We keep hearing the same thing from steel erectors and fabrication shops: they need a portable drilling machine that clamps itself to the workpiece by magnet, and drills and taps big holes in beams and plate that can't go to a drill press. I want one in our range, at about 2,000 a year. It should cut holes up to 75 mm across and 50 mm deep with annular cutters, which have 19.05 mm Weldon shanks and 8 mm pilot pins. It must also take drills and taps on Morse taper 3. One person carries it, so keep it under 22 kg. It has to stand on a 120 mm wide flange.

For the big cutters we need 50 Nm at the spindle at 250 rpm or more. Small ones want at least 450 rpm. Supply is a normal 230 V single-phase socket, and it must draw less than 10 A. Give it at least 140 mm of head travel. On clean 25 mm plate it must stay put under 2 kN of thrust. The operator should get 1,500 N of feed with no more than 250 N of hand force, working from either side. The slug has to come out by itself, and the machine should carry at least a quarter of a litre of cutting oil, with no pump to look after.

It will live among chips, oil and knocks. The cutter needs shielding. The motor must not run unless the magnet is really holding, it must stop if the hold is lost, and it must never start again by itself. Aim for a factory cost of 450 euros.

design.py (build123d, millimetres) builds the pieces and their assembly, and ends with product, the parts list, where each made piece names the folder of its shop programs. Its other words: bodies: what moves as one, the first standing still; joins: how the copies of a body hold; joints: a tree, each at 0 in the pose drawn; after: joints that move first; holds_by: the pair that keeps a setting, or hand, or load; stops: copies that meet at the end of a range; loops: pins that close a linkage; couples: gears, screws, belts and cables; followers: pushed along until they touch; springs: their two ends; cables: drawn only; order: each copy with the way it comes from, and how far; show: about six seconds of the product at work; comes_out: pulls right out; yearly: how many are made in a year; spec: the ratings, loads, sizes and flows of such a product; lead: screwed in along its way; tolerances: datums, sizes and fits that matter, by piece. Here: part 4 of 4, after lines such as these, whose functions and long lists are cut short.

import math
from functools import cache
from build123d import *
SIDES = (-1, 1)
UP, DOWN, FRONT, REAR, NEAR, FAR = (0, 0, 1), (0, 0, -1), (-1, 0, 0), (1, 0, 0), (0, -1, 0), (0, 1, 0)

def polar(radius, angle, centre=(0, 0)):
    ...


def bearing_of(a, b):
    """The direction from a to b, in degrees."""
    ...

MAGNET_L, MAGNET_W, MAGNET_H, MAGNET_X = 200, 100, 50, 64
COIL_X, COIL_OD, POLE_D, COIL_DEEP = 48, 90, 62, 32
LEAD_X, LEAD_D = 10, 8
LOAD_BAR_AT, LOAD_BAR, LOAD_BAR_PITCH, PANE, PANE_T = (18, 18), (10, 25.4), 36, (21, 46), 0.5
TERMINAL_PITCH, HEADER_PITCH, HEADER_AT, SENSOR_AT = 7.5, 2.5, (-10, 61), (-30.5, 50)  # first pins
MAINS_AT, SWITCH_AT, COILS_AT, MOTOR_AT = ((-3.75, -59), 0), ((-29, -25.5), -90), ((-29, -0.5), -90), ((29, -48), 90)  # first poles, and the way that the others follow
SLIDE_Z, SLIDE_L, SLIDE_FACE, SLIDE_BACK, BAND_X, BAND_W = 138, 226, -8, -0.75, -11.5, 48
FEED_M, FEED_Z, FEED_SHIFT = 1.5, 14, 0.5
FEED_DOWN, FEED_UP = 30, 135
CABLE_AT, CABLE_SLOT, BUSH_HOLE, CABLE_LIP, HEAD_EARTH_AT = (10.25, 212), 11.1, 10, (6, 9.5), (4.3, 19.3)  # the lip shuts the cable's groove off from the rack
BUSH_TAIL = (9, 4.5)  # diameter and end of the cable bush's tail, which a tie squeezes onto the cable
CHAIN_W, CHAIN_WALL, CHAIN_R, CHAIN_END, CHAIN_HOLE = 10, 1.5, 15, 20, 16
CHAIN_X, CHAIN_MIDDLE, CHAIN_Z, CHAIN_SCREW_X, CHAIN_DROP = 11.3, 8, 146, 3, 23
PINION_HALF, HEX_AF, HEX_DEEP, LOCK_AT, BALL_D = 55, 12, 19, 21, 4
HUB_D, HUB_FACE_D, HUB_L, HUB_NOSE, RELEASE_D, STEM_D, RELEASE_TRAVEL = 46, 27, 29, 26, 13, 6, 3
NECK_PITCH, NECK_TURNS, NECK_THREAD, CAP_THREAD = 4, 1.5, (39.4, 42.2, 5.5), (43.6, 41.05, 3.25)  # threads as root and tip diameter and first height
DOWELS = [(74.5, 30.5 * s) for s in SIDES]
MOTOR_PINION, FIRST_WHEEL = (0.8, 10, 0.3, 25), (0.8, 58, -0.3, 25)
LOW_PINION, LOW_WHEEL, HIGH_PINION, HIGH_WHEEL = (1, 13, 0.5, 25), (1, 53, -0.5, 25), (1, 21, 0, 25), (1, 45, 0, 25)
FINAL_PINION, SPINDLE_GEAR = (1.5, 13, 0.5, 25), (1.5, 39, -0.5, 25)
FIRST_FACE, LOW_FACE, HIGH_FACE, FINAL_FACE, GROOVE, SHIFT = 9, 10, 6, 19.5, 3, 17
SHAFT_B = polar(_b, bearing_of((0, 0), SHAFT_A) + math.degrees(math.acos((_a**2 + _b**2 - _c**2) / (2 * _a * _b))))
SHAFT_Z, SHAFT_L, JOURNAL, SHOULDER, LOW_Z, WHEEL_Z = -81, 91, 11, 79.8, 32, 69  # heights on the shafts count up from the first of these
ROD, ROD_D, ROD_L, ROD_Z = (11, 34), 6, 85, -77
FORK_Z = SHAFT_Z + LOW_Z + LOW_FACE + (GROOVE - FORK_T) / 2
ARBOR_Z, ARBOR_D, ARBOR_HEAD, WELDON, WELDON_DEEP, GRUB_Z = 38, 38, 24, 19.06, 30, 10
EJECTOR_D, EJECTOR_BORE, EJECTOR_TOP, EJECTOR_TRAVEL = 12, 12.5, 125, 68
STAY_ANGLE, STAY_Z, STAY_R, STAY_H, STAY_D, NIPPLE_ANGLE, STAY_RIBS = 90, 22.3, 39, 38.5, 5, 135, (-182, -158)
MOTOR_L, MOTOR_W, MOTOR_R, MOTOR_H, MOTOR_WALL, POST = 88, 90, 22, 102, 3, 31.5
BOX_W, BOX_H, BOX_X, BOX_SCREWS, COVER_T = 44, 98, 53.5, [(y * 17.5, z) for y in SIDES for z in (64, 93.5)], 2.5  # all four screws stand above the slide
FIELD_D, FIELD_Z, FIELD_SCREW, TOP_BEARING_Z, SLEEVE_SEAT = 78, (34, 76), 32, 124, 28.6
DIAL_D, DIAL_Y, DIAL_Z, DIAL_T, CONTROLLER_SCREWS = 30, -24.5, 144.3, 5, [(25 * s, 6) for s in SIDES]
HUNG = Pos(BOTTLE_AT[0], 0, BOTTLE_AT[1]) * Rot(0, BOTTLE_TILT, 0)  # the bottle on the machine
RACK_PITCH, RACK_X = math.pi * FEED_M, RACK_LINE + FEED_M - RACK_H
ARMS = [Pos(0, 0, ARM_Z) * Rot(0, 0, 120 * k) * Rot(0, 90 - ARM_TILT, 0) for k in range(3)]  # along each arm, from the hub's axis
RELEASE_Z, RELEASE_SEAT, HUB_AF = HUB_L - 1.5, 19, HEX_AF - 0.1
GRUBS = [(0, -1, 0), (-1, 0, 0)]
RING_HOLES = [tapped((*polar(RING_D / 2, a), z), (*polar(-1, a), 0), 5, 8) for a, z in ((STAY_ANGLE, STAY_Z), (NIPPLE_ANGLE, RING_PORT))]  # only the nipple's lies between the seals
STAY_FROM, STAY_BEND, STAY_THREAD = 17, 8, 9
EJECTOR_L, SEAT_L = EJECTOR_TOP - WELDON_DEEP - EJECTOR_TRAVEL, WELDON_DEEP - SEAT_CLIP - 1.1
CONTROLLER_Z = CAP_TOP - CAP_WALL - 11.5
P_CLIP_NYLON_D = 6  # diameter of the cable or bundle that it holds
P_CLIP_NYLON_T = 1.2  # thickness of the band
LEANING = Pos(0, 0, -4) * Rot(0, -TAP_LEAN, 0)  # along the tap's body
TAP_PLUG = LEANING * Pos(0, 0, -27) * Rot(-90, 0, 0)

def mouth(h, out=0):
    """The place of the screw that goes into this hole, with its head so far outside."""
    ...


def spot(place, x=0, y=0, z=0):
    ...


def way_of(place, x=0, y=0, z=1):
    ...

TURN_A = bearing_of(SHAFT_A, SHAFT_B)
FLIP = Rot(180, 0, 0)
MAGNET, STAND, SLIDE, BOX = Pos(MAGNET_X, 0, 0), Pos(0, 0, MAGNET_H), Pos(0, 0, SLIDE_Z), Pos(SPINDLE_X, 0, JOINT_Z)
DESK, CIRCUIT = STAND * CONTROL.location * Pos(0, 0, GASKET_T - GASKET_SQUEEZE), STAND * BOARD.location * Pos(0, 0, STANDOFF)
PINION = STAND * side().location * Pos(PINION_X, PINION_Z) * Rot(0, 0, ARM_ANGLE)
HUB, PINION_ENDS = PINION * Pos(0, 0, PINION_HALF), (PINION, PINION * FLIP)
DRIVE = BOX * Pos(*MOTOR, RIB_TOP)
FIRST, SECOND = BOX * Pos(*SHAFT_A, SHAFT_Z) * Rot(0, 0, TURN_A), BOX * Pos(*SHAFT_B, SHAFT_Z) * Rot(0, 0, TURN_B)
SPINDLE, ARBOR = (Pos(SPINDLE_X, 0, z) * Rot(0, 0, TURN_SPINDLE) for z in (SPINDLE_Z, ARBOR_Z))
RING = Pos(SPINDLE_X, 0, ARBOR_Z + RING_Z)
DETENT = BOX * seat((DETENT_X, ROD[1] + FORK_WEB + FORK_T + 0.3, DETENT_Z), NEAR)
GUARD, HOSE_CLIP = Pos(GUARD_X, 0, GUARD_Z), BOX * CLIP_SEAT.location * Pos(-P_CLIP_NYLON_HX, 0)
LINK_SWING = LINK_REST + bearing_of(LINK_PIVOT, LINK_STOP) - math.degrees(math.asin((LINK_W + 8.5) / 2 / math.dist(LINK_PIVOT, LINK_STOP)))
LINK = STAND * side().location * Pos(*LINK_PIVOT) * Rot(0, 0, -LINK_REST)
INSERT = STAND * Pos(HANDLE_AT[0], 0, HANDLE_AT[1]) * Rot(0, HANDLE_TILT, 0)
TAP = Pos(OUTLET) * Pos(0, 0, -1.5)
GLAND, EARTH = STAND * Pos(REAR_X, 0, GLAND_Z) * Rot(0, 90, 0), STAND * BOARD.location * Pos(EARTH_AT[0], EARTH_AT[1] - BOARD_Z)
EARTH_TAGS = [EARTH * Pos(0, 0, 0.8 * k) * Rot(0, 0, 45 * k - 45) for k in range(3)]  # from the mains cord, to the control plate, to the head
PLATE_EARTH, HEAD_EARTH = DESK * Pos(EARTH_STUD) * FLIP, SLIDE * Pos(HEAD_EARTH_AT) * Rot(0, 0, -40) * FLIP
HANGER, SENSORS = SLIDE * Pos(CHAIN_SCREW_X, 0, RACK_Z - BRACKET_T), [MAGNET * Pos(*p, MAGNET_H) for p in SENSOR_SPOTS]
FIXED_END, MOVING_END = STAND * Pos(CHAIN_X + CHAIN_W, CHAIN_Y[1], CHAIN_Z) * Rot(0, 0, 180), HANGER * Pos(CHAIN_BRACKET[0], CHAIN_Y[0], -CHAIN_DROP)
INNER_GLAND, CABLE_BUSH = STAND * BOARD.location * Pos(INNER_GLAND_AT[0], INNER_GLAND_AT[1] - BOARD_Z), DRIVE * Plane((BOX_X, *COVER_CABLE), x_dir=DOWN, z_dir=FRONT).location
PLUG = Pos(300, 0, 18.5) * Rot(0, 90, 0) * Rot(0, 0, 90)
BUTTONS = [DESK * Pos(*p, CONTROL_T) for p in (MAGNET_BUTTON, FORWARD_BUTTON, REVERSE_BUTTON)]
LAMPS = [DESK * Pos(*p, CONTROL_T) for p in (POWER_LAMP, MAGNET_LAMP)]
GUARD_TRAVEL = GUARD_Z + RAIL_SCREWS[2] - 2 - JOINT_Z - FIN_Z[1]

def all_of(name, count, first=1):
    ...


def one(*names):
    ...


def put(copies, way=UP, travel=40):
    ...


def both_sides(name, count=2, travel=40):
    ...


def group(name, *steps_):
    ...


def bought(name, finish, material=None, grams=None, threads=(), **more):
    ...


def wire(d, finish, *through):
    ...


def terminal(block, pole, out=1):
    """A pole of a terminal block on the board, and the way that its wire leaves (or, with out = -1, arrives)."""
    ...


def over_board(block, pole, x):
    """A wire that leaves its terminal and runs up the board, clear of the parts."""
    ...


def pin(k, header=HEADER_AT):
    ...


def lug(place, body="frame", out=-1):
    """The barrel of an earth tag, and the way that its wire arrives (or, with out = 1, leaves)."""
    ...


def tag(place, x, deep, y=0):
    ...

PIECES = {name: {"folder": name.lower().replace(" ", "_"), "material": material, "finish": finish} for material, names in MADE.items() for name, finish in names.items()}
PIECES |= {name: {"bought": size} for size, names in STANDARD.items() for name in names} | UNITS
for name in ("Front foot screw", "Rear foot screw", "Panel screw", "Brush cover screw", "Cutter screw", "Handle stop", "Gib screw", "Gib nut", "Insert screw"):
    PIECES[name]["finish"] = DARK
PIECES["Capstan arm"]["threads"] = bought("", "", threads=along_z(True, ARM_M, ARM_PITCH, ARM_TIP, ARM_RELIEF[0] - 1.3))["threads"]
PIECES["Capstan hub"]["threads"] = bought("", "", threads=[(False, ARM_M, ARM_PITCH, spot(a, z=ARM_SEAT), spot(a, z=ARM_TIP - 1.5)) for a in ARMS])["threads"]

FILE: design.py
PIECES["Ring stay"]["threads"] = bought("", "", threads=[(True, 5, 0.8, (STAY_FROM, 0, 0), (STAY_FROM + STAY_THREAD, 0, 0))])["threads"]
PIECES["Coolant ring"]["threads"] = bought("", "", threads=[(False, 5, 0.8, h["at"], Vector(h["at"]) + Vector(h["along"]) * deep) for h, deep in zip(RING_HOLES, (6, 4.7))])["threads"]

FEED = math.pi * FEED_M * FEED_Z / 360  # mm for a degree of the capstan
CABLE_OUT, GROOVE_X = spot(CABLE_BUSH, z=BUSH_TAIL[1]), (RACK_X - 1 + CABLE_LIP[0]) / 2
CORD_END, NIPPLE = spot(GLAND, z=-18), RING * mouth(RING_HOLES[1])
COIL_LEAD = [("frame", (MAGNET_X + s * LEAD_X, 0, COIL_DEEP), UP) for s in SIDES]
COIL_EXIT = [("frame", (MAGNET_X + s * LEAD_X, 0, MAGNET_H + 8), UP) for s in SIDES]
LOOP = Pos(CHAIN_X + CHAIN_W / 2, CHAIN_MIDDLE, 91)  # the chain's bend, which travels half as far as the head
CHAIN_RUN = [("frame", spot(FIXED_END, CHAIN_W / 2), DOWN), ("frame", spot(LOOP, y=CHAIN_R), DOWN), ("frame", spot(LOOP, z=-CHAIN_R), NEAR), ("frame", spot(LOOP, y=-CHAIN_R), UP), ("head", spot(MOVING_END, CHAIN_W / 2), UP)]
THROUGH_GLAND = [("frame", spot(INNER_GLAND, z=z), FRONT) for z in (24, -5)]
THROUGH_CHAIN = [*THROUGH_GLAND, ("frame", spot(FIXED_END, CHAIN_W / 2, 0, 30), DOWN), *CHAIN_RUN, ("head", spot(MOVING_END, CHAIN_W / 2, 0, 12), UP)]

UP_THE_SLIDE = [*[("head", (GROOVE_X, CABLE_AT[0], z), UP) for z in (SLIDE_Z + 2, CABLE_OUT[2] - 9)], ("head", spot(CABLE_BUSH, z=-10), FRONT), ("head", CABLE_OUT, FRONT)]
HEAD_CABLE = [*THROUGH_CHAIN, ("head", (CHAIN_X, CABLE_AT[0], SLIDE_Z - 9), (-0.7, 0.5, 0.5)), *UP_THE_SLIDE]
NEAR_LEAD, FAR_LEAD = ([("head", spot(DRIVE, BOX_X - 6, 4 * s, 70), UP), ("head", spot(DRIVE, BOX_X - 9, 2 * s, 81), FRONT), ("head", spot(DRIVE, 37, 6 * s, 86), (-0.3, 0.3 * s, 0.9)),
                        ("head", spot(DRIVE, 31.5, 16 * s, MOTOR_H), UP)] for s in SIDES)
MOTOR_LEADS = {  # to the speed controller, the field and the two brushes
    "yellow plastic": [*FAR_LEAD, ("head", spot(DRIVE, 19, 14, CONTROLLER_Z), UP)],
    "green plastic": [*NEAR_LEAD[:3], ("head", spot(DRIVE, 31, -11, 95), (-0.8, -0.6, 0)), ("head", spot(DRIVE, 25, -17, FIELD_Z[1] + 14), DOWN)],
    "black plastic": [*FAR_LEAD, ("head", spot(DRIVE, 8, 28, MOTOR_H + 12), FRONT)],
    "brown plastic": [*NEAR_LEAD, ("head", spot(DRIVE, 8, -28, MOTOR_H + 12), FRONT)],
}

product = {
    "name": "Magnetic drilling and tapping machine",
    "yearly": 2000,
    "pieces": PIECES,
    "bodies": {
        "frame": one("Magnet", "Housing"),
        "capstan": one("Pinion shaft", "Capstan hub", "Release spring", "Locking ball") + all_of("Pinion washer", 2) + all_of("Pinion circlip", 2) + all_of("Capstan arm", 3) + all_of("Grip", 3),
        "release": one("Release button", "Release washer", "Release screw"),
        "head": one("Slide", "Rack", "Stop screw", "Gearbox case", "Gear plate", "Nose bearing outer", "Nose circlip", "Spindle seal", "Upper bearing outer", "Shift rod", "Motor housing", "Motor field",
                    "Drive bearing outer", "Top bearing outer", "Top cap", "Speed controller", "Wiring cover", "Coolant ring", "Ring stay", "Stay nut", "Hose nipple", "Guard support")
        + one("Cable bush", "Cable tie", "Plunger", "Nose shim", "Bearing sleeve", "Fan baffle", "Chain bracket", "Chain bracket screw", "Chain nut", "Hose clip", "Hose clip screw", "Large needle bearing", "Large thrust washer")
        + ["Chain end-2", "Chain screw-2", "Earth tag-5", "Earth lock washer-3", "Earth screw-2"]
        + all_of("Gearbox screw", 6) + all_of("Guard plunger", 3) + all_of("Guard plunger ball", 3) + all_of("Needle bearing", 3) + all_of("Thrust washer", 3)
        + [copy for name in ("Rack screw", "Case screw", "Motor bolt", "Holder screw", "Wiring cover screw") for copy in all_of(name, 4)]
        + [copy for name in ("Dowel", "Field screw", "Brush holder", "Carbon brush", "Brush screw", "Controller screw", "Brush cover", "Brush cover screw", "O-ring", "Support screw") for copy in all_of(name, 2)],
        "armature": one("Armature", "Fan", "Drive bearing inner", "Top bearing inner"),
        "first shaft": one("First shaft", "First key", "First wheel"),
        "second shaft": one("Second shaft", "Sliding key"),
        "sliding gear": one("High wheel", "Low wheel"),
        "selector": one("Selector", "Selector screw", "Selector nut", "Shift fork"),
        "detent": one("Plunger ball"),
        "spindle": one("Spindle", "Nose bearing inner", "Bearing circlip", "Upper bearing inner", "Spindle key", "Spindle gear", "Gear circlip", "Arbor", "Ejector spring", "Ejector seat", "Seat circlip") + all_of("Cutter screw", 2),
        "ejector": one("Ejector"),
        "dial": one("Speed dial"),
        "guard": one("Guard", "Guard channel", "Guard screw") + all_of("Guard stop", 2),
        "handle": one("Handle bar") + all_of("Handle link", 2) + all_of("Handle screw", 2),
        "tap": one("Tap lever"),
        "bottle cap": one("Bottle cap"),
        "magnet button": one("Magnet button"),
        "forward button": ["Motor button-1"],
        "reverse button": ["Motor button-2"],
    },
    "joins": [
        # the stop screw, plungers, shoulder screws, release screw, capstan arms and the screws of gearbox and motor go in with thread lock, and the gear plate lies on flange sealant
        *[[copy, "Magnet-1", "glue"] for copy in all_of("Magnet coil", 2) + all_of("Magnet sensor", 2)],
        *[[f"Panel liner-{k}", f"Side panel-{k}", "glue"] for k in (1, 2)],
        ["Load bar window-1", "Control plate-1", "glue"],
        *[[f"Grip-{k}", f"Capstan arm-{k}", "overmould"] for k in (1, 2, 3)],
        *[[copy, "Housing-1", "press"] for copy in all_of("Pinion bush", 2)],
        *[[copy, "Gearbox case-1", "press"] for copy in all_of("Dowel", 2) + one("Needle bearing", "Large needle bearing", "Shift rod", "Spindle seal", "Nose bearing outer", "Upper bearing outer")],
        *[[copy, "Gear plate-1", "press"] for copy in all_of("Needle bearing", 3, 2) + one("Drive bearing outer")],
        *[[copy, "Spindle-1", "press"] for copy in one("Nose bearing inner", "Upper bearing inner")],
        ["Arbor-1", "Spindle-1", "press"],  # a Morse taper, wedged home and knocked out with a drift
        *[[copy, "Armature-1", "press"] for copy in one("Fan", "Drive bearing inner", "Top bearing inner")],
        *[[copy, "Bottle-1", "stake"] for copy in all_of("Bottle insert", 4)],
        *[[*one(a, b), "press"] for a, b in (("Motor field", "Motor housing"), ("Top bearing outer", "Bearing sleeve"), ("Bearing sleeve", "Motor housing"), ("First wheel", "First shaft"), ("Low wheel", "High wheel"), ("Tap grommet", "Bottle"), ("Coolant tap", "Tap grommet"), ("Ejector seat", "Arbor"))],
        ["Cable bush-1", "Wiring cover-1", "press"],
        ["Cable tie-1", "Cable bush-1", "clamp"],
    ],
    "joints": [
        {"name": "capstan", "type": "hinge", "on": "frame", "moves": "capstan", "at": spot(PINION), "axis": FAR, "range": [-FEED_DOWN / FEED, FEED_UP / FEED], "holds_by": ["Guide bar-2", "Slide-1"]},
        {"name": "feed", "type": "slide", "on": "frame", "moves": "head", "at": spot(SLIDE), "axis": UP, "range": [-FEED_DOWN, FEED_UP], "holds_by": ["Guide bar-2", "Slide-1"]},
        {"name": "release", "type": "slide", "on": "capstan", "moves": "release", "at": spot(HUB), "axis": FAR, "range": [0, RELEASE_TRAVEL]},
        {"name": "motor", "type": "hinge", "on": "head", "moves": "armature", "at": spot(DRIVE), "axis": UP},
        {"name": "first shaft", "type": "hinge", "on": "head", "moves": "first shaft", "at": spot(FIRST), "axis": UP},
        {"name": "second shaft", "type": "hinge", "on": "head", "moves": "second shaft", "at": spot(SECOND), "axis": UP},
        {"name": "spindle", "type": "hinge", "on": "head", "moves": "spindle", "at": spot(SPINDLE), "axis": UP},
        {"name": "selector", "type": "slide", "on": "head", "moves": "selector", "at": spot(BOX, *ROD, FORK_Z), "axis": UP, "range": [0, SHIFT], "holds_by": ["Plunger ball-1", "Shift fork-1"]},
        {"name": "sliding gear", "type": "slide", "on": "second shaft", "moves": "sliding gear", "at": spot(SECOND), "axis": UP, "range": [0, SHIFT]},
        {"name": "detent", "type": "slide", "on": "head", "moves": "detent", "at": spot(DETENT), "axis": FAR, "range": [0, 0.9]},
        {"name": "ejector", "type": "slide", "on": "spindle", "moves": "ejector", "at": spot(ARBOR), "axis": UP, "range": [0, EJECTOR_TRAVEL]},
        {"name": "dial", "type": "hinge", "on": "head", "moves": "dial", "at": spot(DRIVE, 0, DIAL_Y, DIAL_Z), "axis": UP, "range": [-135, 135]},
        {"name": "guard", "type": "slide", "on": "head", "moves": "guard", "at": spot(GUARD), "axis": DOWN, "range": [0, GUARD_TRAVEL], "after": {"capstan": FEED_UP / FEED}, "holds_by": ["Guard plunger ball-2", "Guard channel-1"]},
        {"name": "handle", "type": "hinge", "on": "frame", "moves": "handle", "at": spot(LINK), "axis": NEAR, "range": [0, LINK_SWING], "holds_by": ["Wave washer-1", "Handle link-1"]},
        {"name": "tap", "type": "hinge", "on": "frame", "moves": "tap", "at": spot(TAP * TAP_PLUG), "axis": FAR, "range": [0, 90], "holds_by": ["Tap lever-1", "Coolant tap-1"]},
        {"name": "bottle cap", "type": "screw", "on": "frame", "moves": "bottle cap", "at": spot(HUNG), "axis": way_of(HUNG), "pitch": NECK_PITCH, "range": [0, 720], "comes_out": True},
        *[{"name": name, "type": "slide", "on": "frame", "moves": name, "at": spot(place), "axis": way_of(place, z=-1), "range": [0, 2.5]} for name, place in zip(("magnet button", "forward button", "reverse button"), BUTTONS)],
    ],
    "stops": [
        {"joint": "feed", "at": -FEED_DOWN, "between": ["Stop screw-1", "Housing-1"]},
        {"joint": "feed", "at": FEED_UP, "between": ["Stop screw-1", "Housing-1"]},
        {"joint": "selector", "at": 0, "between": ["Selector-1", "Gearbox case-1"]},
        {"joint": "selector", "at": SHIFT, "between": ["Selector-1", "Gearbox case-1"]},
        {"joint": "guard", "at": 0, "between": ["Guard stop-1", "Guard support-1"]},
        {"joint": "guard", "at": GUARD_TRAVEL, "between": ["Guard stop-2", "Guard support-1"]},
        {"joint": "release", "at": 0, "between": ["Release washer-1", "Capstan hub-1"]},
        {"joint": "release", "at": RELEASE_TRAVEL, "between": ["Release button-1", "Capstan hub-1"]},
        {"joint": "ejector", "at": 0, "between": ["Ejector-1", "Ejector seat-1"]},
        {"joint": "ejector", "at": EJECTOR_TRAVEL, "between": ["Ejector-1", "Arbor-1"]},
        {"joint": "handle", "at": 0, "between": ["Handle bar-1", "Cable gland-1"]},
        {"joint": "handle", "at": LINK_SWING, "between": ["Handle link-1", "Handle stop-1"]},
    ],
    "loops": [{"between": ["selector", "sliding gear"], "at": spot(SECOND, z=LOW_Z + LOW_FACE + GROOVE / 2), "axis": UP}],
    "couples": [
        {"follows": "feed", "drive": "capstan", "ratio": FEED, "between": ["Rack-1", "Pinion shaft-1"]},
        {"follows": "first shaft", "drive": "motor", "ratio": -MOTOR_PINION[1] / FIRST_WHEEL[1], "between": ["First wheel-1", "Armature-1"]},
        {"follows": "second shaft", "drive": "first shaft", "ratio": -LOW_PINION[1] / LOW_WHEEL[1], "between": ["Low wheel-1", "First shaft-1"]},  # low gear only; shifted up, the high wheel meshes at 21 to 45
        {"follows": "spindle", "drive": "second shaft", "ratio": -FINAL_PINION[1] / SPINDLE_GEAR[1], "between": ["Spindle gear-1", "Second shaft-1"]},
    ],
    "followers": [{"joint": "detent", "between": ["Plunger ball-1", "Shift fork-1"], "toward": -1}],
    "springs": [
        {"copy": "Release spring-1", "from": ["capstan", spot(HUB, z=RELEASE_SEAT)], "to": ["release", spot(HUB, z=RELEASE_Z)]},
        {"copy": "Ejector spring-1", "from": ["ejector", spot(ARBOR, z=WELDON_DEEP + 4)], "to": ["spindle", spot(ARBOR, z=EJECTOR_TOP)]},
    ],

    "cables": [
        wire(10, "black rubber", ("frame", spot(PLUG), FRONT), ("frame", spot(GLAND, z=96), FRONT), ("frame", CORD_END, FRONT)),

        wire(3, "brown plastic", ("frame", CORD_END, FRONT), terminal(MAINS_AT, 0, -1)),
        wire(3, "blue plastic", ("frame", CORD_END, FRONT), terminal(MAINS_AT, 1, -1)),
        wire(3, "green and yellow plastic", ("frame", CORD_END, FRONT), lug(EARTH_TAGS[0])),
        wire(2.4, "green and yellow plastic", lug(EARTH_TAGS[1], out=1), lug(PLATE_EARTH)),
        wire(2, "green and yellow plastic", lug(EARTH_TAGS[2], out=1), ("frame", spot(CIRCUIT, 25, -50, 30), UP), *THROUGH_CHAIN, lug(HEAD_EARTH, "head")),
        *[wire(2.4, "brown plastic", *over_board(SWITCH_AT, k, 3 * k - 22), tag(BUTTONS[0], x * 5.5, 33, y * 5.5)) for k, (x, y) in enumerate((x, y) for x in SIDES for y in SIDES)],
        *[wire(1.4, colour, *over_board(block, pole, x - 29), tag(LAMPS[0], x, 30)) for colour, block, pole, x in (("red plastic", SWITCH_AT, 3, -2), ("blue plastic", MAINS_AT, 1, 2))],
        wire(1.2, "grey plastic", pin(0, SENSOR_AT), ("frame", spot(CIRCUIT, -34, 20, 28), DOWN), tag(SENSORS[0] * FLIP, 1, 0)),  # the two reeds lie in series
        wire(1.2, "grey plastic", pin(1, SENSOR_AT), ("frame", spot(CIRCUIT, -32, 20, 28), DOWN), ("frame", (90, 8, 60), FRONT), tag(SENSORS[1] * FLIP, 1, 0)),
        wire(1.2, "grey plastic", ("frame", spot(SENSORS[0], -1), UP), ("frame", (90, 14, 58), FRONT), tag(SENSORS[1] * FLIP, -1, 0)),
        *[wire(2, colour, COIL_LEAD[k], COIL_EXIT[k], terminal(COILS_AT, k, -1)) for k, colour in enumerate(("red plastic", "brown plastic"))],
        wire(2, "red plastic", COIL_LEAD[0], COIL_EXIT[0], ("frame", COIL_EXIT[1][1], DOWN), ("frame", COIL_LEAD[1][1], DOWN)),  # the coils lie in series, like poles down; their leads are potted in the holes
        *[wire(1.2, "grey plastic", pin(k), tag(place, x, deep)) for k, (place, x, deep) in enumerate((p, s * w, d) for p, w, d in ((LAMPS[1], 2, 30), (BUTTONS[1], 4.75, 33), (BUTTONS[2], 4.75, 33)) for s in SIDES)],
        *[wire(1.2, "grey plastic", pin(6 + k), tag(DESK * Pos(LOAD_BAR_AT), 3 * k - 3, 8.6)) for k in range(3)],
        *[wire(1.2, "grey plastic", pin(9 + k), tag(place, 0, 33, -4.75)) for k, place in enumerate(BUTTONS[1:])],  # contacts that close when a motor button is out, for the board's lockout relay
        wire(CHAIN_W, "black plastic", *CHAIN_RUN),  # the links of the cable chain, which carries five single cores
        *[wire(6.5, "black rubber", *run) for run in (THROUGH_GLAND, UP_THE_SLIDE)],  # sleeves round those cores
        *[wire(2, colour, terminal(MOTOR_AT, k), *HEAD_CABLE, *lead) for k, (colour, lead) in enumerate(MOTOR_LEADS.items())],
        wire(2, "red plastic", ("head", spot(DRIVE, -20, 14, CONTROLLER_Z), DOWN), ("head", spot(DRIVE, -31.5, 16, MOTOR_H), DOWN), ("head", spot(DRIVE, -27, 15, FIELD_Z[1] + 14), DOWN)),
        wire(P_CLIP_NYLON_D, "clear", ("frame", spot(TAP * LEANING, z=-48), way_of(TAP * LEANING, z=-1)), ("frame", (78, 56, 278), (0, 0.4, -1)), ("frame", (30, 64, 235), FRONT),
             *[("head", spot(HOSE_CLIP, 0, y, P_CLIP_NYLON_D / 2 + P_CLIP_NYLON_T), way_of(HOSE_CLIP, 0, 1, 0)) for y in (-5, 5)], ("head", (-58, 39, 160), (-1, 0, -0.3)), ("head", (-104, 39, 140), (-1, 0, -0.7)), ("head", (-128, 42, 95), DOWN), ("head", spot(NIPPLE, z=16), way_of(NIPPLE, z=-1))),
    ],
    "order": [
        put("Magnet"), put(all_of("Magnet coil", 2), DOWN), put(all_of("Magnet sensor", 2)),
        group("stand", put("Housing"), put("Cable gland", REAR), put("Gland nut", FRONT, 20), {"put": one("Inner gland"), "path": [[13, 0, 0], [0, 70, 0]]},
              *[put([copy], REAR, 90) for copy in all_of("Earth tag", 3) + one("Earth lock washer", "Earth screw")], put("Chain end", FRONT), put("Chain screw", FRONT)),
        put("@stand"), put(all_of("Spring washer", 4)), put(all_of("Front foot screw", 2)), put(all_of("Rear foot screw", 2), UP, 50), put("Mains plug"),
        {"put": all_of("Standoff", 4), "path": [[20, 0, 0], [0, -90, 0]]},
        {"put": one("Control board"), "path": [[4, 0, 0], [0, -100, 0]]},
        {"put": all_of("Board screw", 4), "path": [[23, 0, 0], [0, -90, 0]]},
        put(all_of("Guide bar", 2), FRONT), put(all_of("Guide screw", 5) + all_of("Gib shoulder screw", 5), FRONT),
        group("spindle", put("Spindle"), put(one("Nose bearing inner", "Nose bearing outer"), UP, 150), put("Bearing circlip", UP, 150)),
        group("first shaft", put("First shaft"), put("First key", way_of(FIRST, 1, 0, 0)), put("First wheel")),
        group("sliding gear", put("High wheel"), put("Low wheel", DOWN), put("Shift fork", polar(1, bearing_of(SHAFT_B, ROD)) + (0,))),
        group("gears", put("Second shaft"), put("Sliding key", way_of(SECOND, 1, 0, 0)), put("@sliding gear", UP, 80), put("@first shaft", polar(-1, TURN_A) + (0,), 60)),
        group("motor set", put(one("Motor field", "Armature")), put(one("Top bearing inner", "Top bearing outer"))),
        group("gear plate", put("Gear plate"), put(all_of("Needle bearing", 3, 2), DOWN), put(one("Drive bearing inner", "Drive bearing outer"))),
        group("cap", put("Top cap"), {"put": one("Speed controller", "Speed dial"), "path": [[0, 7, 0], [0, 0, -60]]}, put(all_of("Controller screw", 2), DOWN, 60)),
        group("wiring cover", put("Wiring cover"), put("Cable bush", FRONT), put("Cable tie", FRONT)),
        group("motor", put("Motor housing"), put("Bearing sleeve", DOWN, 150), put("@motor set", DOWN, 150), put(all_of("Field screw", 2), DOWN, 130), put("Fan baffle", DOWN, 70), put("Fan", DOWN, 50),
              put("@gear plate", DOWN, 60), *both_sides("Brush holder"), put(all_of("Holder screw", 4)), put("@cap", UP, 60), put(all_of("Motor bolt", 4), UP, 170),
              *both_sides("Carbon brush"), *both_sides("Brush screw"), *both_sides("Brush cover"), *both_sides("Brush cover screw"), put("@wiring cover", REAR), put(all_of("Wiring cover screw", 4), REAR)),
        group("slide", put("Slide"), put("Rack", REAR), put(all_of("Rack screw", 4), FRONT)),
        group("support", put("Guard support"), put(all_of("Guard plunger", 3) + all_of("Guard plunger ball", 3), REAR)),
        group("head", put("Gearbox case"), put("Spindle seal", UP, 100), put("Nose shim", DOWN), put("@spindle", DOWN, 160), put("Nose circlip", DOWN), put(one("Upper bearing inner", "Upper bearing outer"), UP, 100),
              put(one("Needle bearing", "Large needle bearing"), UP, 100), put(one("Thrust washer", "Large thrust washer"), UP, 100), {"put": one("Spindle key"), "path": [way_of(SPINDLE, 6, 0, 0), [0, 0, 90]]},
              put("Spindle gear", UP, 90), put("Gear circlip", UP, 90), put("@gears", UP, 100), put("Shift rod", UP, 100), put(all_of("Thrust washer", 3, 2)), put(all_of("Dowel", 2)),
              put("Selector", FAR), put("Selector screw", FAR), {"put": one("Selector nut"), "path": [[0, -3.5, 0], [0, 0, 2], [14, 0, 0], [0, 0, 50]]}, put(one("Plunger", "Plunger ball"), FAR), put("@motor", UP, 60), put(all_of("Case screw", 4), UP, 180), put("@slide", REAR), put(all_of("Gearbox screw", 6), REAR),
              put("@support", FRONT), put(all_of("Support screw", 2), FRONT), put("Hose clip", way_of(HOSE_CLIP)), put("Hose clip screw", way_of(HOSE_CLIP))),
        put("@head", UP, 400), {"put": one("Stop screw"), "path": [[-30, 0, 0], [0, -60, 0]]}, put(all_of("Gib screw", 5), FAR), put(all_of("Gib nut", 5), FAR),
        group("hanger", put("Chain bracket"), put(["Chain end-2"], REAR), put(["Chain screw-2"], REAR), put("Chain nut", FRONT)),
        *[{"put": [copy], "path": [[0, 0, -12], [0, -3, 0], [-30, 0, 0], [0, -80, 0]]} for copy in ("Earth tag-5", "Earth lock washer-3", "Earth screw-2")],
        *[{"put": [copy], "path": [[0, 0, -12], [-30, 0, 0], [0, -80, 0]]} for copy in ("@hanger", "Chain bracket screw-1")],
        {"put": one("Pinion shaft"), "path": [[3, 0, 0], [0, -120, 0]]}, *both_sides("Pinion bush"), *both_sides("Pinion washer"), *both_sides("Pinion circlip"),
        group("controls", put("Control plate"), put(one("Magnet switch", "Magnet button", "Power lamp", "Magnet lamp") + all_of("Motor switch", 2) + all_of("Motor button", 2), way_of(DESK), 50),
              put(all_of("Switch nut", 2) + all_of("Lamp nut", 2) + one("Large switch nut", "Load bar"), way_of(DESK, z=-1), 50), put("Load bar window", way_of(DESK)), put(all_of("Load bar screw", 2) + one("Earth stud"), way_of(DESK)),
              *[put([copy], way_of(PLATE_EARTH)) for copy in ("Earth tag-4", "Earth lock washer-2", "Earth nut-1")]),
        {"put": one("Control gasket"), "path": [way_of(DESK, z=12), [120, 0, 0]]}, {"put": ["@controls"], "path": [way_of(DESK, z=36), [120, 0, 0]]}, put(all_of("Control plate screw", 4), way_of(DESK)),
        *[step for k, way, back in ((1, NEAR, FAR), (2, FAR, NEAR)) for step in (group(f"panel {k}", put([f"Side panel-{k}"]), put([f"Panel liner-{k}"], back)), put(f"@panel {k}", way))],
        *both_sides("Panel screw", 8), {"put": one("Handle insert"), "path": [way_of(INSERT, z=-22), [0, -70, 0]]}, put(["Insert screw-1", "Insert screw-3"], NEAR), put(["Insert screw-2", "Insert screw-4"], FAR),
        *both_sides("Handle stop"), *both_sides("Wave washer"), *both_sides("Handle link"), *both_sides("Pivot screw"), put("Handle bar", (1, 0, 1)), *both_sides("Handle screw"),
        group("bottle", put("Bottle"), put(all_of("Bottle insert", 4), FRONT), put(all_of("Bottle bracket", 2), FRONT), put(all_of("Bottle screw", 4), FRONT), put("Tap grommet", DOWN), put(one("Coolant tap", "Tap lever"), DOWN),
              put("Bottle cap", way_of(HUNG), 16) | {"lead": NECK_PITCH, "at": spot(HUNG)}),
        put("@bottle", UP, 140), put(all_of("Bracket screw", 2)),
        group("stay", put("Ring stay"), put("Stay nut", polar(-1, STAY_ANGLE) + (0,))),
        group("ring", put("Coolant ring"), put(["O-ring-1"], DOWN), put(["O-ring-2"]), put("@stay", polar(1, STAY_ANGLE) + (0,)), put("Hose nipple", way_of(NIPPLE))),
        group("arbor", put("Arbor"), put("Ejector spring", DOWN, 120), put("Ejector", DOWN, 70), put("Ejector seat", DOWN), put("Seat circlip", DOWN),
              *[put([f"Cutter screw-{k + 1}"], way_of(ARBOR, *way)) for k, way in enumerate(GRUBS)], put("@ring", UP, 130)),
        put("@arbor", DOWN, 110), put("Guard channel", UP, 140), put("Guard", FRONT, 110), put(one("Guard screw") + all_of("Guard stop", 2), FRONT),
        # the capstan is built up on the bench, and plugged in with its button pressed
        put("Capstan hub", NEAR), {"put": one("Locking ball"), "path": [way_of(HUB, 0, -(STEM_D + BALL_D) / 2, 0), [0, -70, 0]]}, put("Release spring", NEAR), put("Release button", NEAR, 70),
        put("Release washer", FAR, 100), put("Release screw", FAR, 100),
        *[step for k, way in enumerate((way_of(HUB * place) for place in ARMS), 1) for step in (group(f"arm {k}", put([f"Capstan arm-{k}"]), put([f"Grip-{k}"], way, 80)), put(f"@arm {k}", way))],
    ],
    "tolerances": {  # each pair of dowel holes is reamed in one set-up with its joint face
        name: {"features": [{"at": [*p, z], "size": "H7", "position": 0.02} for p in DOWELS]} for name, z in (("Gearbox case", -3), ("Gear plate", 3))
    },
    "show": [
        {"move": {"magnet button": 2.5}, "seconds": 0.4},
        {"light": True, "seconds": 0.3},
        {"move": {"capstan": FEED_UP / FEED}, "seconds": 1.6},
        {"move": {"guard": 70, "tap": 90}, "seconds": 0.8},
        {"move": {"forward button": 2.5}, "seconds": 0.2},
        {"move": {"motor": 72 * 360 * 2, "capstan": 0}, "seconds": 3, "steady": True},
        {"move": {"forward button": 0}, "seconds": 0.2},
    ],
    "spec": {
        "grams": 19900, "volts": 230, "watts": 1890,
        "loads": [{"joint": "capstan", "newtons": 250}, {"joint": "spindle", "newton_metres": 61}, {"on": "Arbor-1", "newtons": 2000, "way": UP, "at": spot(ARBOR)}],
        "work": [{"drive": "capstan", "by": "arm", "out": "feed", "travel": FEED_DOWN + FEED_UP, "newtons": 1500}],
        "flows": [{"of": "oil", "bar": 0.04, "in": spot(NIPPLE, z=-5.5), "out": spot(ARBOR, z=WELDON_DEEP - SEAT_L / 2), "open": {"ejector": 20}, "shut": {"ejector": 0}, "bore": 2}],
    },
}
